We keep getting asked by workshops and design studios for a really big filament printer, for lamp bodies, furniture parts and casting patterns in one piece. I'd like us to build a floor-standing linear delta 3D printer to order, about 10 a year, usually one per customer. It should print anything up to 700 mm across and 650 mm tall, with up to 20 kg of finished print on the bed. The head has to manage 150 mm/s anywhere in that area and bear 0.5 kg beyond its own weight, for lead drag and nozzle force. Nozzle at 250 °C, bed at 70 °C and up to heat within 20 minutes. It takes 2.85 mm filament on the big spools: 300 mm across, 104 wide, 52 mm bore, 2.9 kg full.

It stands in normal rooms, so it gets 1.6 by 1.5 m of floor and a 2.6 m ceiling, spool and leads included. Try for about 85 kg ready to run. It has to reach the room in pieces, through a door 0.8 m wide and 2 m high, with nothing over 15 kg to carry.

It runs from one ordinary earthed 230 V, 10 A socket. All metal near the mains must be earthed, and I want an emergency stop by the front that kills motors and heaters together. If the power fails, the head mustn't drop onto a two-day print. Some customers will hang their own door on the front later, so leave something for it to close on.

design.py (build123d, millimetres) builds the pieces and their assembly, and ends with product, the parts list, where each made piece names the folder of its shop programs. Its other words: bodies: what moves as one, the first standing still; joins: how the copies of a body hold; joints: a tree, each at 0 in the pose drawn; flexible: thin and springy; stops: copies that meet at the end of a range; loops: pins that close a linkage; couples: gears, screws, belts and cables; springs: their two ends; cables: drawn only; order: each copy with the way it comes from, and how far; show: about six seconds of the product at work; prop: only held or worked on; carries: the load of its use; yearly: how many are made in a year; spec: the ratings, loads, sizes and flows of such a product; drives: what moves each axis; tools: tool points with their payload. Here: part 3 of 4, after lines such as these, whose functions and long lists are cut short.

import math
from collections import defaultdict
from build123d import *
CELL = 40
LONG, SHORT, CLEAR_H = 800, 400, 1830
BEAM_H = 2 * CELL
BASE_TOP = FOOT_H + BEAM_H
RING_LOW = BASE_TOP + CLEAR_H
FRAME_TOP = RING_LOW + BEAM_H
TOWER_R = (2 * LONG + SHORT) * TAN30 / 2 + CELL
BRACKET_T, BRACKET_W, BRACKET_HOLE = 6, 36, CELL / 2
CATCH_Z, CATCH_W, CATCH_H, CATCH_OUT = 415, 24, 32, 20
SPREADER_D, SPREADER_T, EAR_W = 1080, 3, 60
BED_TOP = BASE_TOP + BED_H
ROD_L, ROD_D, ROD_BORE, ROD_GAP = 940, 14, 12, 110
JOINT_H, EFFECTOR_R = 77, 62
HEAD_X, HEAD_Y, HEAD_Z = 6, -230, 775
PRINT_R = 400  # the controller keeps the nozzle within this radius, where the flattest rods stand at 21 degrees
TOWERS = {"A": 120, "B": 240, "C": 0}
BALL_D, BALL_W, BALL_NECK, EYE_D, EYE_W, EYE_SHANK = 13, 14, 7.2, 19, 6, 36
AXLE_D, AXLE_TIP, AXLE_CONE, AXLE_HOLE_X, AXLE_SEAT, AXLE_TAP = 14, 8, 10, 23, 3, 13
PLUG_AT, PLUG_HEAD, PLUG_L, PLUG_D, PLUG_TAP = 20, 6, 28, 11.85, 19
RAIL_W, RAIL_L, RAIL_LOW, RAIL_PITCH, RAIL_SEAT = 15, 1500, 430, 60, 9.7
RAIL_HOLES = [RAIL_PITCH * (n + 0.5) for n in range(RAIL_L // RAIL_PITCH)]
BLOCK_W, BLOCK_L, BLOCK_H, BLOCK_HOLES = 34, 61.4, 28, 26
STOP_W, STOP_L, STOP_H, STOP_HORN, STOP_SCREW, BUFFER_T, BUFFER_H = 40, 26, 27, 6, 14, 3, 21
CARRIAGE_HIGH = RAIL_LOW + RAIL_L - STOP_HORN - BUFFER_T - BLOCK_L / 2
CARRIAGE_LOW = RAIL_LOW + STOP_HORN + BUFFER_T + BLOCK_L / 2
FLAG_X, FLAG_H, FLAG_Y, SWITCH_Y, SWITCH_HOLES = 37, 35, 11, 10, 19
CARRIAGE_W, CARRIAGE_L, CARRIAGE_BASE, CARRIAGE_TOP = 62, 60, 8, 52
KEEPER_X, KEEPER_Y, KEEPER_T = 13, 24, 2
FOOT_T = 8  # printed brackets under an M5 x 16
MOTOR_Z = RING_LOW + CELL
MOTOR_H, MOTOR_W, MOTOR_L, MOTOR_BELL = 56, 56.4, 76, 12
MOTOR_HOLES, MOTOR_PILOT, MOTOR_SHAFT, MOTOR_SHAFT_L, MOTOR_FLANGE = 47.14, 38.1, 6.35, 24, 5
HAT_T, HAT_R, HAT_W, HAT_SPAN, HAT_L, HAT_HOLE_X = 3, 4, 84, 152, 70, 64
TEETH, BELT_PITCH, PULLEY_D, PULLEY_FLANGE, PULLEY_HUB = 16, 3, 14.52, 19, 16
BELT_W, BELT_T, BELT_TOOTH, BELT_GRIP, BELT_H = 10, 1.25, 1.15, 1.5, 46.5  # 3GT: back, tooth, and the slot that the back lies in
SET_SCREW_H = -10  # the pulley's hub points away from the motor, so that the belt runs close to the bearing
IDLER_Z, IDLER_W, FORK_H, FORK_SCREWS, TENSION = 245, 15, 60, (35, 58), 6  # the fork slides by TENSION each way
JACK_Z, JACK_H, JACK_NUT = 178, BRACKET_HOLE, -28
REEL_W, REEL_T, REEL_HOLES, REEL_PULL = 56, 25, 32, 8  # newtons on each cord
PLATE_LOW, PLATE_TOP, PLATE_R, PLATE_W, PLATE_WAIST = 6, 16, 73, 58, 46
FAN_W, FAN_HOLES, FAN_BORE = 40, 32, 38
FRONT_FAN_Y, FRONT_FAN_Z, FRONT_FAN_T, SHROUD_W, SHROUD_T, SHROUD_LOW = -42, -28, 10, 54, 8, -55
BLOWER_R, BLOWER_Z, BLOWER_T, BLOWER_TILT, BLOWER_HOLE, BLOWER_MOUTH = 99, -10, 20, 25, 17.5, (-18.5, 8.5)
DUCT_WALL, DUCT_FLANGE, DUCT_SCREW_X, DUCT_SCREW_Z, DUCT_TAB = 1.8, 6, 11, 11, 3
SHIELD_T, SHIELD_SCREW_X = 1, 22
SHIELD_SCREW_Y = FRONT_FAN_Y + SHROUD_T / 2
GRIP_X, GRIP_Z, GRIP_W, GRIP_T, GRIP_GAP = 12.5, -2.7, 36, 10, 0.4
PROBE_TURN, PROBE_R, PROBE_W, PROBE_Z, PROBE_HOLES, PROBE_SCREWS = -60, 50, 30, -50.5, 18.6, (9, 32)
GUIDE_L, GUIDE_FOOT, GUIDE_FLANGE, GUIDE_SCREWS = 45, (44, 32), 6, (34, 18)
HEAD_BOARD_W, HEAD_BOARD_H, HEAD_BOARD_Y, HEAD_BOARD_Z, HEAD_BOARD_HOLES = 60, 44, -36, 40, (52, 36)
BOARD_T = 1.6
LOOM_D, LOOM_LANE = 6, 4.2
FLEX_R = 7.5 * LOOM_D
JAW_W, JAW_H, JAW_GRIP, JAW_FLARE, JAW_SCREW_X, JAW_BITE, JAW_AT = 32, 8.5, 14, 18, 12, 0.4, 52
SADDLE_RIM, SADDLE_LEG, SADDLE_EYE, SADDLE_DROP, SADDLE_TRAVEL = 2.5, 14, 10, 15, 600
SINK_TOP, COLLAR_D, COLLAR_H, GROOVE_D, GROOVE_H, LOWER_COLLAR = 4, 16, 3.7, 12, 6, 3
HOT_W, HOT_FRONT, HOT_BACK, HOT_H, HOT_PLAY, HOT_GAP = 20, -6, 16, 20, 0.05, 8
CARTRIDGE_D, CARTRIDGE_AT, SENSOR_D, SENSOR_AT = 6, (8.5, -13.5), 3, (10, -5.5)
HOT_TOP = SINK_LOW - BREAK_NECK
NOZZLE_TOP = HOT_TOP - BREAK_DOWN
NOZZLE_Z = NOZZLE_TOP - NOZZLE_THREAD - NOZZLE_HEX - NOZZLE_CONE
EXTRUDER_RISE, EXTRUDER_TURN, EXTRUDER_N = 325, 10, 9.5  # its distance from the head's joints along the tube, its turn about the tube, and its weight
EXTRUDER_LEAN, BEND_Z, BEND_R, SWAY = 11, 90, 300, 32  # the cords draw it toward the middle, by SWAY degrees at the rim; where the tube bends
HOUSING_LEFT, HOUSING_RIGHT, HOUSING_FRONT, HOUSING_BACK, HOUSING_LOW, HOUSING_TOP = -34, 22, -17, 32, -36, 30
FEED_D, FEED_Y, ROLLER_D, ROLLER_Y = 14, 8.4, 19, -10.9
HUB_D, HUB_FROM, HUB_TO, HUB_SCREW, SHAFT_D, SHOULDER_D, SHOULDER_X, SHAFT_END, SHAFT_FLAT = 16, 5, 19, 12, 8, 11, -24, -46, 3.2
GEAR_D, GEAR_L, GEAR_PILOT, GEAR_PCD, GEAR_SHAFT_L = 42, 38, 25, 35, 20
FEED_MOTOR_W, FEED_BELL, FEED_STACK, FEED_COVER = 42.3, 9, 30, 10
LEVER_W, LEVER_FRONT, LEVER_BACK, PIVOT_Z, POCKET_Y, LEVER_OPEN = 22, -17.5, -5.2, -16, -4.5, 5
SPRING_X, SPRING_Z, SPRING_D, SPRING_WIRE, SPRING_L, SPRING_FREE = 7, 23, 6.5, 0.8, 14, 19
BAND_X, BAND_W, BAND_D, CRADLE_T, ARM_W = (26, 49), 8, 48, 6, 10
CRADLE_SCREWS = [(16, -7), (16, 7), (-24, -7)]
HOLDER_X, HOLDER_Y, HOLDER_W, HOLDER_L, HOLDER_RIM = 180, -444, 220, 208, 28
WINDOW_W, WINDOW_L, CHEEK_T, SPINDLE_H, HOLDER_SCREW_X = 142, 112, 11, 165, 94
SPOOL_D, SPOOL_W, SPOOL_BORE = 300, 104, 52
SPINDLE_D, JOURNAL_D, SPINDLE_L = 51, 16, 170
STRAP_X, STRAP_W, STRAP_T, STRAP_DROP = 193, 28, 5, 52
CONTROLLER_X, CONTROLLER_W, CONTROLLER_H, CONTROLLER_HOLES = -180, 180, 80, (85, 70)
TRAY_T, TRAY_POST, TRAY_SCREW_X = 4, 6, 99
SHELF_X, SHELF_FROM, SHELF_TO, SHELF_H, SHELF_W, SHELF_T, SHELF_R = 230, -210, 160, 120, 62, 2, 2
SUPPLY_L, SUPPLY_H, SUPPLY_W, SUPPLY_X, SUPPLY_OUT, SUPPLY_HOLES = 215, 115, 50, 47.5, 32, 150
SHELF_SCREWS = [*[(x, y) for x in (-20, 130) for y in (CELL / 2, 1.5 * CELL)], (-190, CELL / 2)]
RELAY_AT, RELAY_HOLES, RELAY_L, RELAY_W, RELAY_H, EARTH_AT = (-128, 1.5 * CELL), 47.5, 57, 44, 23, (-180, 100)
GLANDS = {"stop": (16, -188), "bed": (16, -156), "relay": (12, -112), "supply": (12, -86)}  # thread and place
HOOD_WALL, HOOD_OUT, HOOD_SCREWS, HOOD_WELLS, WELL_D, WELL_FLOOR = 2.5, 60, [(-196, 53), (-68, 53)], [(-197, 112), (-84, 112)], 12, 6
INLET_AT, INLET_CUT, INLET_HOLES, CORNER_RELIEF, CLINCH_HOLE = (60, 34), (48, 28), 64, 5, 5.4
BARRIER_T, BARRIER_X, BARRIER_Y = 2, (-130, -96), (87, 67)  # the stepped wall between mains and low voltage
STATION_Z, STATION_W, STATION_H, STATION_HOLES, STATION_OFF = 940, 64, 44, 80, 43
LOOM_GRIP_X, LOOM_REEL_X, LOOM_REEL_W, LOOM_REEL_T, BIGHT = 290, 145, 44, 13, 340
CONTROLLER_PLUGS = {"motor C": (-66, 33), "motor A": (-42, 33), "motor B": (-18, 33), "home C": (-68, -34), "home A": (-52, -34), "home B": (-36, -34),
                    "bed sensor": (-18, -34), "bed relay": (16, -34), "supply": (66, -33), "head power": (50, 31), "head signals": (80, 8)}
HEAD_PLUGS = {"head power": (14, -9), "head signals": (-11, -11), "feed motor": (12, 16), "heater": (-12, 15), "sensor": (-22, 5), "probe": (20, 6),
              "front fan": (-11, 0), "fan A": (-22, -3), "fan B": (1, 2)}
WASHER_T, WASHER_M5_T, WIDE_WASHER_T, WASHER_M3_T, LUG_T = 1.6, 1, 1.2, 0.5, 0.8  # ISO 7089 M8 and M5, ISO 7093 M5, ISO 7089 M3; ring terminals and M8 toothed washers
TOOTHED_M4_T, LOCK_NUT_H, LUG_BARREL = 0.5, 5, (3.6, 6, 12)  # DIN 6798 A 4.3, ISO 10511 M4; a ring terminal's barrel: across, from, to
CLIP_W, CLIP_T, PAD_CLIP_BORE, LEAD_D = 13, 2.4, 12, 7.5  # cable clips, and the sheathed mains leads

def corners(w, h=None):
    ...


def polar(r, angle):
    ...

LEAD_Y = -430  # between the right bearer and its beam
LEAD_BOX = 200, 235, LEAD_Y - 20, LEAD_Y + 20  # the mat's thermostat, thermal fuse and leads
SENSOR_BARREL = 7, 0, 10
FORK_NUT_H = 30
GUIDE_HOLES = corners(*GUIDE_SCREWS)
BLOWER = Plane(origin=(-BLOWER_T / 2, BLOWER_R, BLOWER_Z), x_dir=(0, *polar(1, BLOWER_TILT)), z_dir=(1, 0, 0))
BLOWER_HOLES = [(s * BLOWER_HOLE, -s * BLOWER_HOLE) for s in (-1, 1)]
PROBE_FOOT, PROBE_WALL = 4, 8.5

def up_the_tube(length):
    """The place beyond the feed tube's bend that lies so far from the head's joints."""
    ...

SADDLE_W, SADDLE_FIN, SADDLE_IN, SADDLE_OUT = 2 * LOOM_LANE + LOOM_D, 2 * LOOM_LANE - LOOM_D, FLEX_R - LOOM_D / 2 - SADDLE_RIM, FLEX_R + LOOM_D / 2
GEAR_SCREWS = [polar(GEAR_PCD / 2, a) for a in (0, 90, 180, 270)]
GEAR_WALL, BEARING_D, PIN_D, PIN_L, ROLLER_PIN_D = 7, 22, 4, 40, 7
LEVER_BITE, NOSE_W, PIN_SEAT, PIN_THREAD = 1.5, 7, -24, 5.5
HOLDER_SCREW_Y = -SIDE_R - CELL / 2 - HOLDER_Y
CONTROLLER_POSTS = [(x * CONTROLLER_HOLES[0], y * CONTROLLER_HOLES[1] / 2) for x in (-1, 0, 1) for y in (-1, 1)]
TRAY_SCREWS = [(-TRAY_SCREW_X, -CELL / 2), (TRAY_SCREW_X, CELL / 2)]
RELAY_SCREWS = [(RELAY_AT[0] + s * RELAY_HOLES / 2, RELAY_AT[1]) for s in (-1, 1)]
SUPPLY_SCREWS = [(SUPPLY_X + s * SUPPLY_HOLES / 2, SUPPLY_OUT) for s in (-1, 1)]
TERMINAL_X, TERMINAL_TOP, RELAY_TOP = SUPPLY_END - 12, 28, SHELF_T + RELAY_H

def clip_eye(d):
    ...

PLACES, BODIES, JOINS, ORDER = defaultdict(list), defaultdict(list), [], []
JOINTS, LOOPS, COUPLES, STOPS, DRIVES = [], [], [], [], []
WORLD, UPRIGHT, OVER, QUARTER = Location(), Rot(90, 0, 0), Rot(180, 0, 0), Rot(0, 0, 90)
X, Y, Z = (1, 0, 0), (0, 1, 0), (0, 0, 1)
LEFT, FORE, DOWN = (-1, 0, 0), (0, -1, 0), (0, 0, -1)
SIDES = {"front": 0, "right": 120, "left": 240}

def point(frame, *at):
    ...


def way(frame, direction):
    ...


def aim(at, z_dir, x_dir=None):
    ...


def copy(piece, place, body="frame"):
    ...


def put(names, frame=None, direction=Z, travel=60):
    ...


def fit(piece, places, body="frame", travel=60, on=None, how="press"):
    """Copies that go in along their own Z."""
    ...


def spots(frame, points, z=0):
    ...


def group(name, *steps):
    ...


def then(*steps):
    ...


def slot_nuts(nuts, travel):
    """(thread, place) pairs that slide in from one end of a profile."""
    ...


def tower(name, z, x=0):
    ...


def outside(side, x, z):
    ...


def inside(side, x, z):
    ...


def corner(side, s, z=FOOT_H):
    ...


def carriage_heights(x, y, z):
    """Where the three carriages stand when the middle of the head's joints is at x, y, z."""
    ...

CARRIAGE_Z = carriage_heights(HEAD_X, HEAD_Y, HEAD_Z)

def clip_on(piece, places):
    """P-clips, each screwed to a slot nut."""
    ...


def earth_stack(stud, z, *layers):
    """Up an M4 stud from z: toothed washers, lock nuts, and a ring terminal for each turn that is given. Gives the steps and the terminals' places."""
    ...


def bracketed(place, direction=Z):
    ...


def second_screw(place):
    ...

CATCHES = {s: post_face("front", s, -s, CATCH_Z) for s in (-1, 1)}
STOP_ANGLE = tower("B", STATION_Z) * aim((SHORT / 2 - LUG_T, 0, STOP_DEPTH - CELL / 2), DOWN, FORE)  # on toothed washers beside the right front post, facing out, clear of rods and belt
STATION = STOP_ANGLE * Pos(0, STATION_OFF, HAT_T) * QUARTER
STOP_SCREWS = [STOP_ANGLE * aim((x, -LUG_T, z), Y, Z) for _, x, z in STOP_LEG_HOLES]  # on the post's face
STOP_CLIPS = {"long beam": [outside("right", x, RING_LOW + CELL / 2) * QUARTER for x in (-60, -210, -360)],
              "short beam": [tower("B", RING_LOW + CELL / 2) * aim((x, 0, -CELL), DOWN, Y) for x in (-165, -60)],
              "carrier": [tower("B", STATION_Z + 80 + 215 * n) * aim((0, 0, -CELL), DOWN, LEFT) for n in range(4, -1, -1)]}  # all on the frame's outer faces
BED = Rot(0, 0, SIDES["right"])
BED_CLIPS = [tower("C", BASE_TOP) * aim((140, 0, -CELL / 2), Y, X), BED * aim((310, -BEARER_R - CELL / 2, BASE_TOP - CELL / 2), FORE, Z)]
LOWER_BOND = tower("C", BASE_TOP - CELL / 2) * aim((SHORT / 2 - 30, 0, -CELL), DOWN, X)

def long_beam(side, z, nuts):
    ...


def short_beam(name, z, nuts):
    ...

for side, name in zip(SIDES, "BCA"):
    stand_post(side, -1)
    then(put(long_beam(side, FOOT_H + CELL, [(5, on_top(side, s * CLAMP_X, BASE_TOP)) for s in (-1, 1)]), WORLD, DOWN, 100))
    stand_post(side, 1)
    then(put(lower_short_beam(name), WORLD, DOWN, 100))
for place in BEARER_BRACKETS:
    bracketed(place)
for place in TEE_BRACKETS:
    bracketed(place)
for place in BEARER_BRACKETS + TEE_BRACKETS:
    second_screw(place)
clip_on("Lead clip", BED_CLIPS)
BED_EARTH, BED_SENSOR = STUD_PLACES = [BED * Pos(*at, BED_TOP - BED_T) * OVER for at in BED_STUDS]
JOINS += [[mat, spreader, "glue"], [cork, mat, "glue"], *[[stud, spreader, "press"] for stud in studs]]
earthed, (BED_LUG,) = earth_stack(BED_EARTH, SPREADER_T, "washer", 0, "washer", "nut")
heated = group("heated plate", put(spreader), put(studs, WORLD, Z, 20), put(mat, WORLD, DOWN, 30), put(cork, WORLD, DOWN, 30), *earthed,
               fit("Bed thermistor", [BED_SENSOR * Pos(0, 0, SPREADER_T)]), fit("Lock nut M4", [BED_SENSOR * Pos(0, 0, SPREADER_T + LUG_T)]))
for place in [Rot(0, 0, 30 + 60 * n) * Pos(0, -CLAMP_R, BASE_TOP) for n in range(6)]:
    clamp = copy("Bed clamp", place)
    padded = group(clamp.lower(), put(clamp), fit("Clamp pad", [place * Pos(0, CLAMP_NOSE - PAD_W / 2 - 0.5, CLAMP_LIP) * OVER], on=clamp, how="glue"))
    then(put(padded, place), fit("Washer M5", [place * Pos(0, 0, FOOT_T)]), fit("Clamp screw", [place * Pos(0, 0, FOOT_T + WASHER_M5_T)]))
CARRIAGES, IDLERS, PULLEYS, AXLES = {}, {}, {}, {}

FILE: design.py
for name in TOWERS:
    base, slide, body = tower(name, 0), tower(name, CARRIAGE_Z[name]), f"carriage {name}"
    rail_at, jack_at, fork_at = tower(name, RAIL_LOW), tower(name, JACK_Z) * Rot(0, 0, -90), tower(name, IDLER_Z)
    low_at, top_at = rail_at * Rot(0, 0, 180), tower(name, RAIL_LOW + RAIL_L)
    rail_holes = spots(rail_at, [(0, y) for y in RAIL_HOLES[::2]])
    fork_holes = spots(fork_at, [(0, y) for y in FORK_SCREWS])
    stop_holes, jack = [low_at * Pos(0, STOP_SCREW), top_at * Pos(0, STOP_SCREW)], jack_at * aim((BRACKET_T, 0, JACK_H), X)

    fork = copy("Idler fork", fork_at)
    wheel = fork_at * Pos(0, 0, BELT_H)
    IDLERS[name], sleeve = copy("Idler", wheel, f"idler {name}"), copy("Idler sleeve", wheel * Pos(0, 0, -IDLER_W / 2))
    forked = group(f"fork {name}", put(fork), put([IDLERS[name], sleeve], base, Y, 40), fit("Lock nut M5", [fork_at * Pos(0, 0, FORK_NUT_H) * OVER], travel=40),
                   fit("Idler screw", [fork_at * Pos(0, 0, FORK_H)], travel=50), put(copy("Lock nut M5", fork_at * aim((0, JACK_NUT, JACK_H), Y, Z)), base, Z, 50))

    stops = []
    for piece, at in (("Bottom stop", low_at), ("Top stop", top_at)):
        stop = copy(piece, at)
        steps = [put(stop), put(buffer := copy("Buffer", at * aim((0, -STOP_HORN, BUFFER_H), Y)), at, FORE, 20)]
        JOINS.append([buffer, stop, "glue"])
        if piece == "Top stop":
            switch = at * aim((FLAG_X, SWITCH_Y, FLAG_H), FORE, X)
            steps += [fit("Home switch", [switch], travel=30), fit("Tapping screw 9", spots(switch, [(s * SWITCH_HOLES / 2, 0) for s in (-1, 1)], 3), travel=30)]
        stops.append((group(stop.lower(), *steps), buffer))

    CARRIAGES[name] = carriage = copy("Carriage", slide, body)
    axle_at = slide * aim((0, 0, JOINT_H), X, Y)
    AXLES[name] = axle_at
    flag = slide * aim((FLAG_X, FLAG_Y - 2, FLAG_H), FORE)
    fitted = group(f"carriage {name}", put(carriage), fit("Insert M4", spots(slide, [(s * AXLE_HOLE_X, 0) for s in (-1, 1)], JOINT_H - AXLE_D / 2), body, 30, carriage),
                   fit("Insert M3", spots(slide, [(KEEPER_X, s * KEEPER_Y) for s in (-1, 1)], CARRIAGE_TOP), body, 40, carriage),
                   fit("Insert M3", [flag * Pos(0, 0, -6)], body, 30, carriage), fit("Nut M3", [flag * Pos(0, 0, -16) * OVER], body, 30), fit("Home screw", [flag], body))

    carrier = copy("Rail carrier", base * aim((0, BASE_TOP + CLEAR_H / 2, -CELL / 2), Z, Y))
    rail, runner = copy("Rail", rail_at), copy("Rail block", slide, body)
    parked = round(RAIL_LOW + RAIL_HOLES[15] - CARRIAGE_Z[name], 1)  # the block is slid between two screws
    nuts = [(4, at * QUARTER) for at in rail_holes] + [(5, base * Pos(0, at.position.Z) * QUARTER) for at in stop_holes + fork_holes] + [(8, jack_at * Pos(BRACKET_HOLE, 0))]
    nuts += [(4, at * QUARTER) for at in STOP_CLIPS["carrier"] if name == "B"]
    nuts += [(8, base * aim((s * CELL / 2, z, -CELL / 2), (s, 0, 0), Y)) for s in (-1, 1) for z in (BASE_TOP + BRACKET_HOLE, RING_LOW - BRACKET_HOLE)]
    guide = group(f"guide {name}", put(carrier), slot_nuts(nuts, CLEAR_H), put([rail, runner], base), fit("Rail screw", [at * Pos(0, 0, RAIL_SEAT) for at in rail_holes]) | {"aside": {runner: [0, 0, parked]}},
                  put(stops[0][0], base), put(stops[1][0], base), fit("Screw M5x16", [at * Pos(0, 0, FOOT_T) for at in stop_holes], travel=80),
                  put(copy("Angle bracket", jack_at), base), fit("Bracket screw", [jack_at * Pos(BRACKET_HOLE, 0, BRACKET_T)]), put(forked, base),  # the belt's pull ends in metal, not in the fork's slots
                  fit("Wide washer M5", [at * Pos(0, 0, FOOT_T) for at in fork_holes]), fit("Screw M5x16", [at * Pos(0, 0, FOOT_T + WIDE_WASHER_T) for at in fork_holes], travel=80),
                  fit("Wide washer M5", [jack], travel=40), fit("Jack screw", [jack * Pos(0, 0, WIDE_WASHER_T)], travel=70),
                  put(fitted, base), fit("Screw M4x12", spots(slide, corners(BLOCK_HOLES), BLOCK_H + CARRIAGE_BASE), body))
    then(put(guide, WORLD, Z, 100))
    for s in (-1, 1):
        place = base * aim((s * CELL / 2, BASE_TOP, -CELL / 2), Y, (s, 0, 0))
        bracketed(place)
        second_screw(place)
    ends = [round(z - CARRIAGE_Z[name], 2) for z in (CARRIAGE_LOW, CARRIAGE_HIGH)]
    JOINTS.append({"name": f"tower {name}", "type": "slide", "on": "frame", "moves": body, "at": point(slide, 0, 0, RAIL_W), "axis": Z, "range": ends})
    STOPS += [{"joint": f"tower {name}", "at": end, "between": [runner, buffer]} for end, (_, buffer) in zip(ends, stops)]

# Upper ring
HOLDER = Pos(HOLDER_X, HOLDER_Y, FRAME_TOP)
STRAP = outside("front", STRAP_X, FRAME_TOP - CELL / 2)
TRAY = inside("right", CONTROLLER_X, MOTOR_Z)
SHELF = outside("right", SHELF_X, RING_LOW)
UPPER_BOND = SHELF * aim((EARTH_AT[0] - 20, BEAM_H, -CELL / 2), Y, X)
UPPER_GRIP, LOOM_REEL = TRAY * Pos(LOOM_GRIP_X, -CELL / 2), TRAY * Pos(LOOM_REEL_X, -CELL / 2)
JAW_SCREWS = [(s * JAW_SCREW_X, 0) for s in (-1, 1)]
REEL_SCREWS = [(s * REEL_HOLES / 2, 0) for s in (-1, 1)]
HOLDER_HOLES = spots(HOLDER, [(s * HOLDER_SCREW_X, HOLDER_SCREW_Y) for s in (-1, 1)])
UPPER_NUTS = {"front": [(8, at) for at in HOLDER_HOLES] + [(5, STRAP)], "left": [],
              "right": [(5, at) for at in spots(SHELF, SHELF_SCREWS) + spots(TRAY, TRAY_SCREWS)] + [(8, UPPER_BOND)]
              + [(4, at) for at in spots(SHELF, RELAY_SCREWS) + spots(LOOM_REEL, REEL_SCREWS) + spots(UPPER_GRIP, JAW_SCREWS)] + [(4, at * QUARTER) for at in STOP_CLIPS["long beam"]]}
for side in SIDES:
    then(put(long_beam(side, MOTOR_Z, UPPER_NUTS[side]), WORLD, Z, 100))
for name in TOWERS:
    nuts = [(5, at) for at in spots(tower(name, MOTOR_Z), corners(2 * HAT_HOLE_X, CELL))] + [(8, tower(name, RING_LOW) * aim((s * CELL, 0, -CELL / 2), FORE, X)) for s in (-1, 1)]
    nuts += [(4, at * QUARTER) for at in STOP_CLIPS["short beam"] if name == "B"]
    then(put(short_beam(name, MOTOR_Z, nuts), WORLD, Z, 100))
    for s in (-1, 1):
        place = tower(name, RING_LOW) * aim((s * CELL / 2, 0, -CELL / 2), FORE, (s, 0, 0))
        bracketed(place)
        second_screw(place)

# Motors and belts. The belt bears 200 N. It is set to 62 N a strand, which bends the motor's shaft by 1.2 N m of the 1.5 allowed
HOLDING_N_M, MM_A_TURN = 1.5, TEETH * BELT_PITCH  # at the drivers' 2.3 A
BELT_FORCE = HOLDING_N_M * 2000 * math.pi / MM_A_TURN
for name in TOWERS:
    head, slide, body, spin = tower(name, MOTOR_Z), tower(name, CARRIAGE_Z[name]), f"carriage {name}", f"motor {name}"
    face, reel = head * Pos(0, 0, MOTOR_H), head * Pos(0, 0, MOTOR_H + MOTOR_L)
    stator, bell, rotor = copy("Tower motor", face), copy("Tower motor bell", reel * Pos(0, 0, -MOTOR_BELL)), copy("Tower motor rotor", face, spin)
    PULLEYS[name] = pulley = copy("Pulley", head * Pos(0, 0, BELT_H), spin)
    driven = group(f"drive {name}", put([stator, bell, rotor]), put(pulley, head, DOWN, 30),
                   fit("Set screw M4", [head * aim((0, MOTOR_SHAFT / 2 - 0.5 + 5, BELT_H + SET_SCREW_H), Y)], spin, 30), put(copy("Motor bracket", head), head, DOWN, 90),
                   fit("Screw M5x16", spots(face, corners(MOTOR_HOLES), MOTOR_FLANGE), travel=100), fit("Lock nut M5", [at * OVER for at in spots(face, corners(MOTOR_HOLES), -HAT_T)], travel=70),
                   fit("Cord reel", [reel]), fit("Screw M3x30", spots(reel, REEL_SCREWS, REEL_T)))
    belt = copy("Belt", tower(name, IDLER_Z) * Pos(0, 0, BELT_H))
    then(put(driven, head), fit("Screw M5x10", spots(head, corners(2 * HAT_HOLE_X, CELL), HAT_T), travel=80), put(belt) | {"in_place": "threaded"},
         fit("Belt keeper", [slide * Pos(0, 0, CARRIAGE_TOP)], body), fit("Screw M3x8", spots(slide, [(KEEPER_X, s * KEEPER_Y) for s in (-1, 1)], CARRIAGE_TOP + KEEPER_T), body),
         put(copy("Joint axle", AXLES[name], body), slide), fit("Screw M4x20", spots(slide, [(s * AXLE_HOLE_X, 0) for s in (-1, 1)], JOINT_H + AXLE_SEAT), body))
    JOINTS += [{"name": spin, "type": "hinge", "on": "frame", "moves": spin, "at": point(head, 0, 0, MOTOR_H), "axis": way(head, Z)},
               {"name": f"idler {name}", "type": "hinge", "on": "frame", "moves": f"idler {name}", "at": point(tower(name, IDLER_Z), 0, 0, BELT_H), "axis": way(head, Z)}]
    COUPLES += [{"follows": spin, "drive": f"tower {name}", "ratio": 360 / MM_A_TURN, "between": [pulley, CARRIAGES[name]], "belt": belt},
                {"follows": f"idler {name}", "drive": spin, "between": [IDLERS[name], pulley], "belt": belt}]
    DRIVES.append({"joint": f"tower {name}", "by": [stator, rotor], "rated": 120, "peak": int(BELT_FORCE // 10 * 10), "speed": 415})  # at top speed a stepper gives about a third of its rated force


def guided(place, body):
    return [fit("Tube guide", [place], body), fit("Washer M3", spots(place, GUIDE_HOLES, GUIDE_FLANGE), body), fit("Screw M3x12", spots(place, GUIDE_HOLES, GUIDE_FLANGE + WASHER_M3_T), body)]


def jawed(seat, body):
    """A pair of jaws on a seat: the frame of the looms between them, and the steps."""
    jaws = seat * Pos(0, 0, JAW_H) * UPRIGHT
    return jaws, [*[put(copy("Loom jaw", jaws * Rot(0, 0, turn), body), seat, Z, 80) for turn in (0, 180)], fit("Screw M4x25", spots(seat, JAW_SCREWS, 2 * JAW_H), body, 80)]


# Print head
HEAD, BODY = Pos(HEAD_X, HEAD_Y, HEAD_Z), "effector"
effector = copy("Effector", HEAD, BODY)
HOT = HEAD * Pos(0, 0, HOT_TOP)
sink, heat_break, hot_block = copy("Heat sink", HEAD * Pos(0, 0, SINK_TOP), BODY), copy("Heat break", HOT, BODY), copy("Heater block", HOT, BODY)

cartridge, sensor = (copy(piece, HOT * aim((-HOT_W / 2, *at), X), BODY) for piece, at in (("Heater cartridge", CARTRIDGE_AT), ("Thermistor", SENSOR_AT)))
hot_end = group("hot end", put(hot_block), put(heat_break, WORLD, Z, 20), put(copy("Nozzle", HEAD * Pos(0, 0, NOZZLE_TOP), BODY), WORLD, DOWN, 30), put(sink, WORLD, Z, 30),
                put([cartridge, sensor], WORLD, LEFT, 30), fit("Set screw M3", [HOT * aim((0, y + d / 2 + 4, z), Y) for d, (y, z) in ((CARTRIDGE_D, CARTRIDGE_AT), (SENSOR_D, SENSOR_AT))], BODY, 20),
                fit("Push fitting", [HEAD * Pos(0, 0, SINK_TOP)], BODY, 20))
clamp = copy("Hot end clamp", HEAD, BODY)
FRONT_FAN = HEAD * aim((0, FRONT_FAN_Y, FRONT_FAN_Z), FORE, X)
HEAD_BOARD = HEAD * aim((0, HEAD_BOARD_Y, HEAD_BOARD_Z), FORE, X)
PROBE_ARM = HEAD * Rot(0, 0, PROBE_TURN)
PROBE = PROBE_ARM * aim((0, PROBE_R, PROBE_Z), Y, LEFT)
ARMS = {name: HEAD * Rot(0, 0, turn) for name, turn in TOWERS.items()}
AXLE_HOLES = [arm * Pos(s * AXLE_HOLE_X, EFFECTOR_R) for arm in ARMS.values() for s in (-1, 1)]
HEAD_GRIP, LOWER_GUIDE = PROBE_ARM * Pos(0, JAW_AT, PLATE_TOP) * Rot(0, 0, 180), HEAD * Pos(0, 0, PLATE_TOP)
probed = group("probe", put(copy("Probe holder", PROBE_ARM, BODY)), fit("Probe", [PROBE], BODY), fit("Tapping screw 9", spots(PROBE, [(s * PROBE_HOLES / 2, 0) for s in (-1, 1)], BOARD_T), BODY))
steps = [put(effector), fit("Insert M4", [at * Pos(0, 0, PLATE_TOP) for at in AXLE_HOLES], BODY, 60, effector),
         fit("Insert M3", [HEAD * aim((s * GRIP_X, 0, GRIP_Z), Y) for s in (-1, 1)], BODY, 25, effector), fit("Insert M3", spots(HEAD, GUIDE_HOLES, PLATE_TOP), BODY, 60, effector),
         fit("Insert M4", spots(HEAD_GRIP, JAW_SCREWS), BODY, 30, effector), *guided(LOWER_GUIDE, BODY),
         put(hot_end) | {"path": [[0, 9, 0], [0, 0, -90]]}, put(clamp) | {"path": [[0, 20, 0], [0, 0, -80]]},
         fit("Screw M3x16", [HEAD * aim((s * GRIP_X, GRIP_T, GRIP_Z), Y) for s in (-1, 1)], BODY, 30),
         put([copy("Joint axle", arm * aim((0, EFFECTOR_R, 0), X, FORE), BODY) for arm in ARMS.values()], WORLD, DOWN, 80),
         fit("Screw M4x20", [at * Pos(0, 0, -AXLE_SEAT) * OVER for at in AXLE_HOLES], BODY, 80),
         put(probed, WORLD, DOWN, 80), fit("Tapping screw 13", [PROBE_ARM * Pos(s * PROBE_SCREWS[0], PROBE_SCREWS[1], PLATE_LOW - PROBE_FOOT) * OVER for s in (-1, 1)], BODY, 80),
         fit("Front fan", [FRONT_FAN], BODY), fit("Tapping screw 16", spots(FRONT_FAN, corners(FAN_HOLES), FRONT_FAN_T), BODY),
         put(copy("Heat shield", HEAD * Pos(0, 0, SHROUD_LOW - SHIELD_T), BODY), WORLD, DOWN, 30),
         fit("Tapping screw 9", [HEAD * Pos(s * SHIELD_SCREW_X, SHIELD_SCREW_Y, SHROUD_LOW - SHIELD_T) * OVER for s in (-1, 1)], BODY, 30),
         fit("Head board", [HEAD_BOARD], BODY), fit("Tapping screw 9", spots(HEAD_BOARD, corners(*HEAD_BOARD_HOLES), BOARD_T), BODY)]
for arm in (ARMS["A"], ARMS["B"]):
    duct = copy("Fan duct", arm, BODY)
    ducted = group(duct.lower(), put(duct), fit("Insert M3", spots(arm * BLOWER.location, BLOWER_HOLES), BODY, 30, duct))
    steps += [put(ducted, arm, Y, 80), fit("Tapping screw 9", [arm * aim((s * DUCT_SCREW_X, PLATE_R + DUCT_TAB, DUCT_SCREW_Z), Y) for s in (-1, 1)], BODY),
              fit("Blower", [arm * BLOWER.location], BODY, 25), fit("Screw M3x25", spots(arm * BLOWER.location, BLOWER_HOLES, BLOWER_T), BODY, 30)]
HEAD_JAWS, gripped = jawed(HEAD_GRIP, BODY)
print_head = group("print head", *steps, *gripped)

# Rods: three parallelograms; the screws of their balls go in with thread locker
BALL_RANGE = {"tilt": [-37, 37], "lean": [-37, 37], "turn": [-45, 45]}
for name, turn in TOWERS.items():
    for s in (-1, 1):
        body, carrier = f"rod {name}{1 + (s > 0)}", f"carriage {name}"
        balls = ARMS[name] * Pos(s * ROD_GAP / 2, EFFECTOR_R), tower(name, CARRIAGE_Z[name]) * Pos(s * ROD_GAP / 2, 0, JOINT_H)
        along, across = (balls[1].position - balls[0].position).normalized(), Vector(way(balls[0], X))
        low = aim(balls[0].position, along, across - along * along.dot(across))
        tube = copy("Rod tube", low * Pos(0, 0, PLUG_AT + PLUG_HEAD), body)
        steps = [put(tube)]
        for end, ball, holder in zip((low, low * Pos(0, 0, ROD_L) * OVER), balls, (BODY, carrier)):
            eye, plug = copy("Rod eye", end, body), copy("Rod plug", end * Pos(0, 0, PLUG_AT), body)
            JOINS.append([plug, tube, "glue"])
            rod_end = group(eye.lower(), put([eye, copy("Rod ball", ball, holder)]), put(copy("Rod nut", end * Pos(0, 0, PLUG_AT) * OVER, body), end, Z, 30))
            steps += [put(plug, end, DOWN, 40), put(rod_end, end, DOWN, 40)]
        screw = aim((s * BALL_W / 2, 0, 0), (s, 0, 0))
        then(put(group(body, *steps), balls[0], (s, 0, 0), 30), fit("Screw M5x25", [balls[1] * screw], carrier, 30))
        JOINTS.append({"name": body, "type": "ball", "on": carrier, "moves": body, "at": point(balls[1]), "axis": way(low, X), "range": BALL_RANGE})
        if body == "rod A1":
            then(put(print_head, balls[0], X, 30))
            JOINTS.append({"name": "head joint", "type": "ball", "on": body, "moves": BODY, "at": point(low), "axis": way(low, X), "range": BALL_RANGE})
        else:
            LOOPS.append({"between": [body, BODY], "type": "ball", "at": point(low), "axis": way(low, X)})
        then(fit("Screw M5x25", [balls[0] * screw], BODY, 30))

# The extruder flies on three reeled cords, and only the feed tube joins it to the head. The cords lift 19 to 23 N: its own 9.5 N, and the rest keeps the tube taut and bears the head and the rods' lower halves.
# Off centre it leans toward the middle, by 130 mm at the rim, and tilts the head with 0.6 N m at most. No belt is then left with more than 8.5 N, about what an unpowered motor and the block's wipers hold
FEEDER, FLYER = HEAD * up_the_tube(EXTRUDER_RISE) * Rot(0, 0, EXTRUDER_TURN), "flying extruder"
UPPER_GUIDE = FEEDER * Pos(0, 0, HOUSING_LOW) * OVER
FEED = FEEDER * aim((0, FEED_Y, 0), X, DOWN)
GEAR = FEED * Pos(0, 0, HOUSING_RIGHT)
MOTOR_AT = [GEAR_L, GEAR_L + FEED_BELL, GEAR_L + FEED_BELL + FEED_STACK, GEAR_L + 2 * FEED_BELL + FEED_STACK]
gearbox, gear_shaft, drive_shaft = copy("Gearbox", GEAR, FLYER), copy("Gearbox shaft", GEAR, "feed"), copy("Drive shaft", FEED, "feed")
gear_motor = [gearbox, gear_shaft, *[copy(piece, GEAR * Pos(0, 0, z), FLYER) for piece, z in zip(("Feed motor bell", "Feed motor stator", "Feed motor bell"), MOTOR_AT)],
              copy("Feed motor cover", GEAR * Pos(0, 0, MOTOR_AT[3]) * QUARTER, FLYER)]
lever, housing = copy("Pinch lever", FEEDER, "lever"), copy("Extruder housing", FEEDER, FLYER)
ROLLER = FEEDER * aim((0, ROLLER_Y, 0), X)
roller, roller_ring, roller_pin = copy("Roller outer ring", ROLLER * Pos(0, 0, -3), "roller"), copy("Roller inner ring", ROLLER * Pos(0, 0, -3), "lever"), copy("Roller pin", ROLLER * Pos(0, 0, -10), "lever")
outer_ring, inner_ring = copy("Shaft bearing outer ring", FEED * Pos(0, 0, SHOULDER_X - 7), FLYER), copy("Shaft bearing inner ring", FEED * Pos(0, 0, SHOULDER_X - 7), "feed")
JOINS += [[roller_pin, lever, "press"], [outer_ring, housing, "press"]]
SPRING_SEATS = [FEEDER * aim((s * SPRING_X, LEVER_FRONT, SPRING_Z), FORE) for s in (-1, 1)]
levered = group("lever", put(lever), put([roller, roller_ring], FEEDER, FORE, 30), put(roller_pin, FEEDER, LEFT, 30))
geared = group("gear motor", put(gear_motor), put(drive_shaft, FEEDER, LEFT, 30), fit("Set screw M4", [FEED * aim((0, 3.5 + 5, HUB_SCREW), Y)], "feed", 20),
               put(copy("Cradle", FEEDER * Pos(0, FEED_Y), FLYER), FEEDER, LEFT, 120))
springs = fit("Pinch spring", SPRING_SEATS, FLYER, 30)
extruder = group("extruder", put(housing), fit("Insert M3", [FEEDER * aim((s * SPRING_X, POCKET_Y, SPRING_Z), FORE) for s in (-1, 1)], FLYER, 30, housing),
                 fit("Insert M3", spots(UPPER_GUIDE, GUIDE_HOLES), FLYER, 30, housing), fit("Insert M3", [FEEDER * aim((HOUSING_RIGHT, ROLLER_Y, PIVOT_Z), X)], FLYER, 30, housing),
                 fit("Push fitting", [UPPER_GUIDE], FLYER, 30), *guided(UPPER_GUIDE, FLYER), put(geared, FEEDER, X, 90),
                 fit("Screw M4x12", [FEEDER * aim((HOUSING_RIGHT - GEAR_WALL, FEED_Y + y, z), LEFT) for y, z in GEAR_SCREWS], FLYER, 70),
                 fit("Tapping screw 13", spots(FEEDER * Pos(0, FEED_Y), CRADLE_SCREWS, HOUSING_TOP + CRADLE_T), FLYER),
                 put([outer_ring, inner_ring], FEEDER, LEFT, 30), put(levered, FEEDER, FORE, 40), fit("Lever pin", [FEEDER * aim((PIN_SEAT, ROLLER_Y, PIVOT_Z), LEFT)], FLYER, 70),
                 put(copy("Hand wheel", FEED, "feed"), FEEDER, LEFT, 30), fit("Screw M4x10", [FEED * Pos(0, 0, SHAFT_END - 3) * OVER], "feed", 30),  # with thread locker; the flat carries the torque
                 springs, fit("Washer M3", [at * Pos(0, 0, SPRING_L) for at in SPRING_SEATS], FLYER, 30), fit("Screw M3x35", [at * Pos(0, 0, SPRING_L + WASHER_M3_T) for at in SPRING_SEATS], FLYER))
feed_tube = copy("Feed tube", HEAD, FLYER)
JOINS += [[feed_tube, f"Push fitting-{n}", "crimp"] for n in (1, 2)]
then(put(feed_tube, WORLD, Z, 80), put(extruder, FEEDER, Z, 80))
JOINTS.append({"name": "sway", "type": "ball", "on": BODY, "moves": FLYER, "at": point(HEAD, 0, 0, BEND_Z), "axis": Z, "flexes": feed_tube, "holds_by": "load",
               "range": {"tilt": [-SWAY, SWAY], "lean": [-SWAY - EXTRUDER_LEAN, SWAY - EXTRUDER_LEAN], "turn": [-12, 12]}})
JOINTS += [{"name": "extruder", "type": "hinge", "on": FLYER, "moves": "feed", "at": point(FEED), "axis": way(FEEDER, X)},
           {"name": "pinch lever", "type": "hinge", "on": FLYER, "moves": "lever", "at": point(FEEDER, 0, ROLLER_Y, PIVOT_Z), "axis": way(FEEDER, X), "range": [0, LEVER_OPEN]},
           {"name": "pinch roller", "type": "hinge", "on": "lever", "moves": "roller", "at": point(ROLLER), "axis": way(FEEDER, X)}]
DRIVES.append({"joint": "extruder", "by": [gearbox, gear_shaft], "rated": 1.5, "peak": 2, "speed": 180})
SPRINGS = [{"copy": name, "from": ["lever", point(at)], "to": [FLYER, point(at, 0, 0, SPRING_L)]} for name, at in zip(springs["put"], SPRING_SEATS)]
then(fit("Filament", [FEEDER], FLYER, 90))  # it is fed through by the knurl, turns the roller and the spool as it goes, and melts in the nozzle

# Electrics
CONTROLLER = TRAY * Pos(0, 0, TRAY_T + TRAY_POST)
INLET = SHELF * aim((SHELF_FROM, *INLET_AT), LEFT, Z)
EARTH = SHELF * Pos(*EARTH_AT)
STATION_EARS = [(0, s * STATION_HOLES / 2) for s in (-1, 1)]
UNDER_SHELF = lambda x, z: SHELF * aim((x, 0, z), FORE)
# Each earth core has a ring terminal of its own on the stud, between toothed washers and lock nuts; the inlet's lies lowest, under a nut of its own
behind, FRAME_LUGS = earth_stack(EARTH * OVER, 0, "washer", 180, 0, "washer")
within, (INLET_LUG, SUPPLY_LUG, LEAD_LUG) = earth_stack(EARTH, SHELF_T, "washer", -120, "nut", 0, -70, "washer", "nut")
INLET_EARS = [(0, s * INLET_HOLES / 2) for s in (-1, 1)]
tray = copy("Supply tray", SHELF)
shelved = group("supply tray", put(tray), fit("Clinch nut", [at * OVER for at in spots(SHELF, HOOD_WELLS)], on=tray),
                *behind, fit("Screw M4x20", [EARTH * OVER * Pos(0, 0, 2 * (TOOTHED_M4_T + LUG_T))]), *within,
                fit("Mains inlet", [INLET]), fit("Screw M3x12", spots(INLET, INLET_EARS, 3)), fit("Lock nut M3", [at * OVER for at in spots(INLET, INLET_EARS, -SHELF_T)], travel=12),
                *[step for piece, (d, x) in zip(("Mains gland", "Mains gland", "Gland", "Gland"), GLANDS.values())
                  for step in (fit(piece, [UNDER_SHELF(x, SUPPLY_OUT)]), fit(f"{piece} nut", [SHELF * aim((x, SHELF_T, SUPPLY_OUT), Y)], travel=20))])
then(put(shelved, SHELF), fit("Screw M5x10", spots(SHELF, SHELF_SCREWS, SHELF_T), travel=80), fit("Bed relay", [SHELF * Pos(*RELAY_AT, SHELF_T)], travel=80),
     fit("Screw M4x12", spots(SHELF, RELAY_SCREWS, SHELF_T + 3), travel=80), put(copy("Supply", SHELF), SHELF, Y, 130), fit("Screw M4x6", [UNDER_SHELF(*at) for at in SUPPLY_SCREWS]),
     fit("Mains hood", [SHELF], travel=80), fit("Tapping screw 13", [UNDER_SHELF(*at) for at in HOOD_SCREWS]), fit("Screw M4x12", spots(SHELF, HOOD_WELLS, SHELF_T + WELL_FLOOR), travel=80),
     fit("Board tray", [TRAY]), fit("Screw M5x10", spots(TRAY, TRAY_SCREWS, TRAY_T)), fit("Controller", [CONTROLLER]), fit("Tapping screw 9", spots(CONTROLLER, CONTROLLER_POSTS, BOARD_T)),
     fit("Toothed washer", STOP_SCREWS),  # of the M8 size, to span the slot and earth the bracket
     put(copy("Stop bracket", STOP_ANGLE), STOP_ANGLE, Y, 30), fit("Screw M5x10", [at * Pos(0, 0, LUG_T + HAT_T) for at in STOP_SCREWS]),
     put([copy("Stop station", STATION), copy("Stop button", STATION * Pos(0, 0, STATION_H))], STATION, Z, 80), fit("Screw M5x16", spots(STATION, STATION_EARS, 4), travel=80),
     fit("Lock nut M5", [at * OVER for at in spots(STATION, STATION_EARS, -HAT_T)]))
for bond in (UPPER_BOND, LOWER_BOND):  # the washer's teeth cut through the anodising
    then(fit("Toothed washer", [bond]), fit("Frame lug", [bond * Pos(0, 0, LUG_T)]), fit("Earth screw", [bond * Pos(0, 0, 2 * LUG_T)]))
POST_CLIPS = [aim((SHORT / 2 + CELL / 2, TOWER_R + CELL, z), Y, X) for z in (1700, 1060, 420)]
clip_on("Lead clip", [place for places in STOP_CLIPS.values() for place in places])
then(fit("Post clip", POST_CLIPS, on="Post-4", how="glue"), fit("Loom reel", [LOOM_REEL]), fit("Screw M4x20", spots(LOOM_REEL, REEL_SCREWS, LOOM_REEL_T)))

# The looms are gripped by a pair of jaws at each end, and tied to a saddle that hangs on the light reel
UPPER_JAWS, gripped = jawed(UPPER_GRIP, "frame")
then(*gripped)
LOOM_CORD = LOOM_REEL * Pos(0, -LOOM_REEL_W / 2 - 3, LOOM_REEL_T / 2)
SADDLE, HUNG = LOOM_CORD * Pos(0, -SADDLE_DROP - SADDLE_EYE - FLEX_R), "loom saddle"
saddle = copy("Loom saddle", SADDLE, HUNG)
SADDLE_TIES = [SADDLE * aim((s * (SADDLE_IN + SADDLE_OUT) / 2, -SADDLE_LEG / 2, 0), (0, s, 0), Z) for s in (-1, 1)]
LOOM_TIES = {HUNG: aim((361, 18, 1155), (0, 0.4, 0.9), X), BODY: HEAD * aim((164, 91, 68), (2, 1, 1), (-1, 2, 0))}
then(put(saddle, SADDLE, Z), fit("Saddle tie", SADDLE_TIES, HUNG, on=saddle, how="tie") | {"in_place": "tied"}, put([copy("Cable tie", at, body) for body, at in LOOM_TIES.items()]) | {"in_place": "tied"})
JOINTS.append({"name": "loom reel", "type": "cord", "on": "frame", "moves": HUNG, "at": point(LOOM_CORD), "axis": DOWN, "range": [0, SADDLE_TRAVEL], "holds_by": "load"})

# Catches and spool
for s, place in CATCHES.items():
    catch = copy("Catch", place)
    then(put(group(catch.lower(), put(catch), fit("Magnet", [place * aim((s * (CATCH_W / 2 - 3), 7, CATCH_OUT / 2), (s, 0, 0))], on=catch, how="glue")), place), fit("Screw M5x16", [place * Pos(0, -8, FOOT_T)]))
SPINDLE = HOLDER * aim((0, 0, SPINDLE_H), X)
spindle, spool = copy("Spool spindle", SPINDLE, "spool"), copy("Spool", Pos(0, 0, (SPINDLE_D - SPOOL_BORE) / 2) * SPINDLE, "spool")
JOINS.append([spool, spindle, "rests"])
then(fit("Spool holder", [HOLDER]), fit("Washer M8", [at * Pos(0, 0, FOOT_T) for at in HOLDER_HOLES]), fit("Frame screw", [at * Pos(0, 0, FOOT_T + WASHER_T) for at in HOLDER_HOLES]),
     fit("Holder strap", [STRAP]), fit("Screw M5x16", [STRAP * Pos(0, 0, FOOT_T)]),
     put(group("spool", put(spindle), put(spool, WORLD, X, SPINDLE_L)), WORLD, Z, 200))
JOINTS.append({"name": "spool", "type": "hinge", "on": "frame", "moves": "spool", "at": point(SPINDLE), "axis": X, "lifts_off": True})



CORD_EXITS = {name: tower(name, MOTOR_Z) * Pos(0, -REEL_W / 2 - 3, MOTOR_H + MOTOR_L + REEL_T / 2) for name in TOWERS}


def leaning(head):
    """The tube's direction at the extruder: along the cords' pull less the extruder's weight, and stiffened by the tube itself."""
    up = Vector(Z)
    for _ in range(5):
        eyes = head + Vector(Z) * BEND_Z + up * (EXTRUDER_RISE + HOUSING_TOP - BEND_Z)
        up = sum(((cord.position - eyes).normalized() * REEL_PULL for cord in CORD_EXITS.values()), Vector(Z) * (TUBE_STIFFNESS - EXTRUDER_N)).normalized()
    return up


def nozzle_at(x, y, z, feed=0):
    """Joint values that put the nozzle at x, y and z above the bed; extruder and saddle follow by their cords."""
    head = Vector(x, y, z + BED_TOP - NOZZLE_Z)
    up, reach = leaning(head), (head + HEAD_GRIP.position - HEAD.position - SADDLE.position).length
    return {f"tower {name}": round(high - CARRIAGE_Z[name], 1) for name, high in carriage_heights(*head).items()} | {
        "extruder": feed, "sway.tilt": round(math.degrees(math.asin(up.X)), 1), "sway.lean": round(math.degrees(math.asin(up.Y)) - EXTRUDER_LEAN, 1), "loom reel": round(max(0, reach - LOOM_REACH))}


TUBE_STIFFNESS, LOOM_REACH = 6, 1270  # as so many newtons more of lift; from the saddle to the head, with the loop drawn out
RING_R, RING_Z, RING_START, RING_STEPS, RING_FEED, HOME_BEFORE = 200, 2, -150, 18, 540, 4  # the switches trip this far before the buffers
HOME_Z = CARRIAGE_HIGH - HOME_BEFORE - carriage_heights(0, 0, BED_TOP - NOZZLE_Z)["A"]
SHOW = [{"move": nozzle_at(0, 0, HOME_Z), "seconds": 0.8},
        {"move": nozzle_at(*polar(PRINT_R, RING_START), 40), "seconds": 1.6}, {"move": nozzle_at(*polar(RING_R, RING_START), RING_Z), "seconds": 0.5},
        *[{"move": nozzle_at(*polar(RING_R, RING_START + 360 * n / RING_STEPS), RING_Z, RING_FEED * n / RING_STEPS), "seconds": 0.2, "steady": True} for n in range(1, RING_STEPS + 1)],
        {"move": nozzle_at(HEAD_X, HEAD_Y, HEAD_Z + NOZZLE_Z - BED_TOP, RING_FEED), "seconds": 1.2}]

# Rails of the supply, and what hangs on them
# 230 V, 8.1 A: inlet with switch and 10 A fuse -> stop button (one NC contact in the live, one in the neutral) -> 24 V supply, and bed relay -> 1500 W mat with thermostat and thermal fuse.
#   So the stop button cuts all four motors and both heaters. Earth: inlet -> stud on the supply tray -> supply's terminal and its 0 V, bed spreader, upper ring and lower ring.
# 24 V, 14.6 A from the supply, 10 A fuse on the controller: three tower drivers (3 A modules set to 2.3 A, a four-core lead each) and the feed driver (1.5 A, by the power loom).
#   No motor has a brake or an encoder; the drivers report faults and resets to the processor.
# 24 V for heat, 4 A fuse: through a relay that holds only while the processor pulses it. It feeds the cartridge (2.5 A, by the power loom, switched again on its low side)
#   and the bed relay's input (two-core lead). The processor senses both 24 V rails, and after a stop leaves the relay open until it is started anew.
# 24 V for the rest, 1 A fuse: the front fan, which always runs, and two blowers (0.3 A, by the signal loom), and the 9 V converter for the processor module.
# 3.3 V, 0.1 A from the module: three home switches (a three-core lead each), the drivers' logic, and a converter that reads from rail to rail:
#   bed thermistor (two-core lead) and hot end thermistor, which shares the signal loom with the probe.
CABLES = []
BLACK, RED, WHITE = "black rubber", "#7a1c1c rubber", "white rubber"


def via(frame, *points, body="frame"):
    return [(body, Vector(point(frame, *at))) for at in points]


def cable(d, finish, *runs, arcs=False):
    """A cable through the points of its runs; at each it heads midway between the directions of the legs before and after, or along the arc through the three points."""
    stations = [station for run in runs for station in run]
    legs = [(b - a) / (b - a).length ** (2 if arcs else 1) for (_, a), (_, b) in zip(stations, stations[1:])]
    heads = [head.normalized() for head in (legs[0], *[a + b for a, b in zip(legs, legs[1:])], legs[-1])]
    CABLES.append({"d": d, "finish": finish, "through": [[body, [round(v, 1) for v in at], [round(v, 3) for v in head]] for (body, at), head in zip(stations, heads)]})


def pair(d, apart, *runs):
    """A red and a black lead side by side."""
    for s, finish in ((-1, RED), (1, BLACK)):
        cable(d, finish, *[[(body, at + Vector(apart) * (s * d / 2)) for body, at in run] for run in runs])


def plug(name, out=24):
    return via(CONTROLLER, (*CONTROLLER_PLUGS[name], BOARD_T), (*CONTROLLER_PLUGS[name], out))


def head_plug(name, out=14):
    return via(HEAD_BOARD, (*HEAD_PLUGS[name], BOARD_T), (*HEAD_PLUGS[name], out), body=BODY)


def on_head(*points):
    return via(HEAD, *points, body=BODY)


def along_ring(name, lane):
    """From the controller along the top of the upper ring to a tower, lane mm from the beams' inner faces."""
    top = CELL + 4
    if name == "B":
        return via(inside("right", 0, MOTOR_Z), (-60, top + 6, -lane), (120, top + 14, -lane), (350, top, -lane)) + via(tower("B", MOTOR_Z), (-170, top, -lane))
    run = via(inside("right", 0, MOTOR_Z), (-360, top + 4, -lane)) + via(tower("C", MOTOR_Z), (170, top, -lane))
    if name == "A":
        run += via(tower("C", MOTOR_Z), (-170, top, -lane)) + via(inside("left", 0, MOTOR_Z), (350, top, -lane), (-350, top, -lane)) + via(tower("A", MOTOR_Z), (170, top, -lane))
    return run


SOCKET_H = MOTOR_H + 54
for name, s, lane, bow in (("A", 1, 26, 48), ("B", -1, 6, 44), ("C", 1, 6, 40)):
    x = CONTROLLER_PLUGS[f"motor {name}"][0]
    cable(4.5, RED if name == "B" else BLACK, plug(f"motor {name}"), via(CONTROLLER, (x - 22 * s, 58, bow)), along_ring(name, lane),
          via(tower(name, MOTOR_Z), (90 * s, 54, 20), (30 * s, 78, SOCKET_H - 24), (0, 56, SOCKET_H), (0, MOTOR_W / 2 + 7, SOCKET_H)))
    x = CONTROLLER_PLUGS[f"home {name}"][0]
    reach = via(tower(name, MOTOR_Z), (-90, 46, -lane - 6), (60, 46, -lane - 6), (104, 48, 6)) if name == "B" else via(tower(name, MOTOR_Z), (120, 46, 4))
    cable(4, BLACK, plug(f"home {name}"), via(CONTROLLER, (x - 6 * s, -8, bow + 8), (x - 30 * s, 44, bow + 12)), along_ring(name, lane + 7), reach,
          via(tower(name, RAIL_LOW + RAIL_L), (100, 70, 30), (66, 22, 62), (FLAG_X, SWITCH_Y - 2, FLAG_H + 17), (FLAG_X, SWITCH_Y - 2, FLAG_H + 3.5)))

# Mains, inside the hood on the inlet's side of the barrier
STOP_X, BED_X, RELAY_X, DC_X = (x for _, x in GLANDS.values())
INLET_BACK, RELAY_OUT, RELAY_IN = SHELF_FROM + 24, RELAY_AT[0] - 18, RELAY_AT[0] + 18
LIVE_Y, NEUTRAL_Y, GROUND_Y, MINUS_Y, PLUS_Y = 80, 91, 102, 50, 31  # the supply's terminals
BROWN, BLUE, GREEN = "brown rubber", "blue rubber", "green rubber"


def gland(x):
    return via(SHELF, (x, 12, SUPPLY_OUT), (x, -8, SUPPLY_OUT), (x, -28, SUPPLY_OUT))


def core(finish, *points):
    cable(2.5, finish, via(SHELF, *points))


def through(clip, d, way=1):
    x, z = clip_eye(d)
    return via(clip, *[(x, way * y, z) for y in (16, 0, -16)])


def lug(place):
    """Into a ring terminal's barrel."""
    d, _, end = LUG_BARREL
    return via(place, (end + 5, 0, d / 2 + 0.6), (end, 0, d / 2))


core(BROWN, (INLET_BACK, 44, 28), (INLET_BACK + 12, 42, 29), (STOP_X + 11, 26, 31), (STOP_X + 2, 12, SUPPLY_OUT))
core(BLUE, (INLET_BACK, 56, 40), (INLET_BACK + 16, 52, 42), (STOP_X + 13, 28, 41), (STOP_X, 12, SUPPLY_OUT + 2))
core(BROWN, (STOP_X, 12, SUPPLY_OUT - 2), (STOP_X + 4, 26, 20), (-168, 46, 16), (-164, 80, 18), (-148, 92, 20), (-96, 92, 20), (-84, LIVE_Y + 3, 20), (TERMINAL_X, LIVE_Y, 20))
core(BLUE, (STOP_X - 2, 12, SUPPLY_OUT), (STOP_X - 3, 28, 16), (-175, 48, 9), (-170, 84, 12), (-150, 96, 15), (-96, 96, 15), (TERMINAL_X, NEUTRAL_Y, 20))
core(BROWN, (TERMINAL_X, LIVE_Y, 25), (-84, LIVE_Y + 4, 29), (-96, 93, 34), (-134, 93, 38), (RELAY_OUT, 82, 36), (RELAY_OUT, 73, RELAY_TOP))
core(BROWN, (RELAY_OUT, 47, RELAY_TOP), (RELAY_OUT - 1, 40, 36), (BED_X + 4, 26, 35), (BED_X + 2, 12, SUPPLY_OUT))
core(BLUE, (TERMINAL_X, NEUTRAL_Y, 25), (-92, 98, 38), (-140, 98, 46), (BED_X, 72, 46), (BED_X, 30, 41), (BED_X, 12, SUPPLY_OUT + 2))
cable(2.5, GREEN, via(SHELF, (INLET_BACK, 76, 34), (INLET_BACK + 11, 73, 33), (-174, 62, 22), (-186, 58, 12), (-194, 70, 7)), lug(INLET_LUG))  # the longest of the inlet's cores
cable(2.5, GREEN, lug(SUPPLY_LUG)[::-1], via(SHELF, (-140, GROUND_Y + 1, 10), (-100, GROUND_Y + 1, 12), (-86, GROUND_Y, 17), (TERMINAL_X, GROUND_Y, 20)))
cable(2.5, GREEN, lug(LEAD_LUG)[::-1], via(SHELF, (-172, 72, 12), (-163, 50, 24), (-162, 30, 28), (BED_X - 2, 12, SUPPLY_OUT)))
core(GREEN, (TERMINAL_X, GROUND_Y, 12), (-82, 96, 8), (-72, 82, 4.5), (-67, BARRIER_Y[1], 4.5), (-76, 58, 4.5), (-82, 53, 9), (TERMINAL_X, MINUS_Y, 12))

# To the stop button: four cores, clipped along the outside of the upper ring and down the back of tower B's carrier, where nothing moves; glands grip both ends
cable(LEAD_D, BLACK, gland(STOP_X), via(SHELF, (STOP_X - 22, -52, 26), (STOP_X - 48, -28, 16), (STOP_X - 58, 10, 8)), *[through(clip, LEAD_D, -1) for clip in STOP_CLIPS["long beam"]],
      via(corner("right", -1, RING_LOW + CELL / 2 + clip_eye(LEAD_D)[0]), *[(*polar(r, turn), 0) for r, turn in ((89, 18), (97, 0), (89, -18))]),
      *[through(clip, LEAD_D, -1) for clip in STOP_CLIPS["short beam"]], via(tower("B", RING_LOW), (-16, 10, -CELL - 5)), *[through(clip, LEAD_D) for clip in STOP_CLIPS["carrier"]],
      via(tower("B", STATION_Z), (0, 24, -CELL - 6), (40, -2, -CELL)), via(STATION, (16, STATION_W / 2 + 44, 30), (16, STATION_W / 2 + 18, 30)))

# To the bed: three cores, led down behind the rear right post, and gripped on the lower ring and on a bearer
LEAD_END, LEAD_Z = LEAD_BOX[1], BASE_TOP - 4.5


def down_the_post(x, out):
    """Through the clips, x and out from the middle of their eyes."""
    at = x, 2 + PAD_CLIP_BORE / 2 + out
    return via(POST_CLIPS[0], (at[0], -60, at[1])) + [station for clip in POST_CLIPS for station in via(clip, (at[0], 0, at[1]))] + via(POST_CLIPS[-1], (at[0], 160, at[1]))


cable(LEAD_D, BLACK, gland(BED_X), via(SHELF, (-132, -52, 44), (-80, -36, 50), (-30, -14, 46), (40, -11, 42), (100, -11, 38), (150, -11, 34)), via(WORLD, (250, 672, RING_LOW - 30), (234, 670, RING_LOW - 120)),
      down_the_post(2.2, 0), via(WORLD, (186, 684, 176), (156, 678, 142)), through(BED_CLIPS[0], LEAD_D), via(WORLD, (148, 596, 130)), via(BED, (400, -384, 121)), through(BED_CLIPS[1], LEAD_D, -1),
      via(BED, (272, -392, 122), (LEAD_END + 22, LEAD_Y + 12, LEAD_Z), (LEAD_END, LEAD_Y + 8, LEAD_Z)))
cable(2.5, GREEN, via(BED, (LEAD_BOX[0], LEAD_Y, LEAD_Z), (LEAD_BOX[0] - 6, LEAD_Y, LEAD_Z + 1)), lug(BED_LUG))
cable(4, WHITE, plug("bed sensor"), via(CONTROLLER, (-30, -58, 26), (-110, -48, -12)), via(SHELF, (40, -12, 6), (70, -9, 8), (120, -9, 12), (160, -9, 14)), via(WORLD, (246, 664, RING_LOW - 34), (229, 671, RING_LOW - 105)),
      down_the_post(-3.4, 1.8), via(WORLD, (192, 678, 170), (166, 668, 138), (162, 637, 133), (160, 598, 132)),
      via(BED, (400, -396, 122), (290, -440, 122), (LEAD_END, LEAD_Y - 28, 120), (180, LEAD_Y - 22, 108)), via(BED_SENSOR * Pos(SENSOR_BARREL) * Pos(0, 0, SPREADER_T), (14, 4, 20), (0, 0, 8), (0, 0, 0)))

# Earth to both rings of the frame
cable(2.5, GREEN, lug(FRAME_LUGS[0])[::-1], via(UPPER_BOND, (-12, -10, 20), (-20, -4, 10), (-7, 0, 1.5 * LUG_T)))
cable(2.5, GREEN, lug(FRAME_LUGS[1])[::-1], via(EARTH, (90, -2, -5), (310, -2, -6), (358, -6, -10)), via(WORLD, (254, 644, FRAME_TOP + 12), (236, 668, FRAME_TOP - 30)), down_the_post(-3, -2.6), via(LOWER_BOND, (22, -10, 6), (7, 0, 1.5 * LUG_T)))

# From the low-voltage side of the barrier to the controller, as sheathed pairs that the glands grip
for finish, s, y in ((RED, -1, PLUS_Y), (BLACK, 1, MINUS_Y)):
    cable(1.5, finish, via(SHELF, (RELAY_IN, RELAY_AT[1] - 13 * s, RELAY_TOP), (RELAY_IN + 2 * s, RELAY_AT[1] - 13 * s - 8, 36 - 2 * s), (RELAY_X + 2 * s, 26, 35), (RELAY_X + s, 12, SUPPLY_OUT)))
    core(finish, (TERMINAL_X, y, 20), (DC_X - s, y - 2, 22), (DC_X - 3 * s, 20, 29), (DC_X - 1.5 * s, 12, SUPPLY_OUT))
cable(4, BLACK, gland(RELAY_X), via(SHELF, (-104, -46, 0), (-76, -24, -70)), plug("bed relay")[::-1])
cable(6.5, RED, gland(DC_X), via(SHELF, (-92, -62, 0), (-112, -48, -58)), via(CONTROLLER, (CONTROLLER_PLUGS["supply"][0], -58, 7), (*CONTROLLER_PLUGS["supply"], BOARD_T + 4)))

# Two looms of flexing cable hang in a loop to the head: 1.3 m from the saddle, which keeps the loop clear of the extruder, and above the nozzle's height in prints up to 0.7 m tall.
# The reel holds their spare 0.8 m up as a bight, and pays out 0.55 m of cord when the head is at the far edge of the first layer
BIGHT_R, LAID_R = (LOOM_GRIP_X - LOOM_REEL_X - FLEX_R) / 2, 3.5 * LOOM_D  # the bight, and the bends that lie still
QUARTER_BEND = [(LAID_R - u, v) for u, v in (polar(LAID_R, 22.5 * n) for n in range(5))]  # sideways and onward
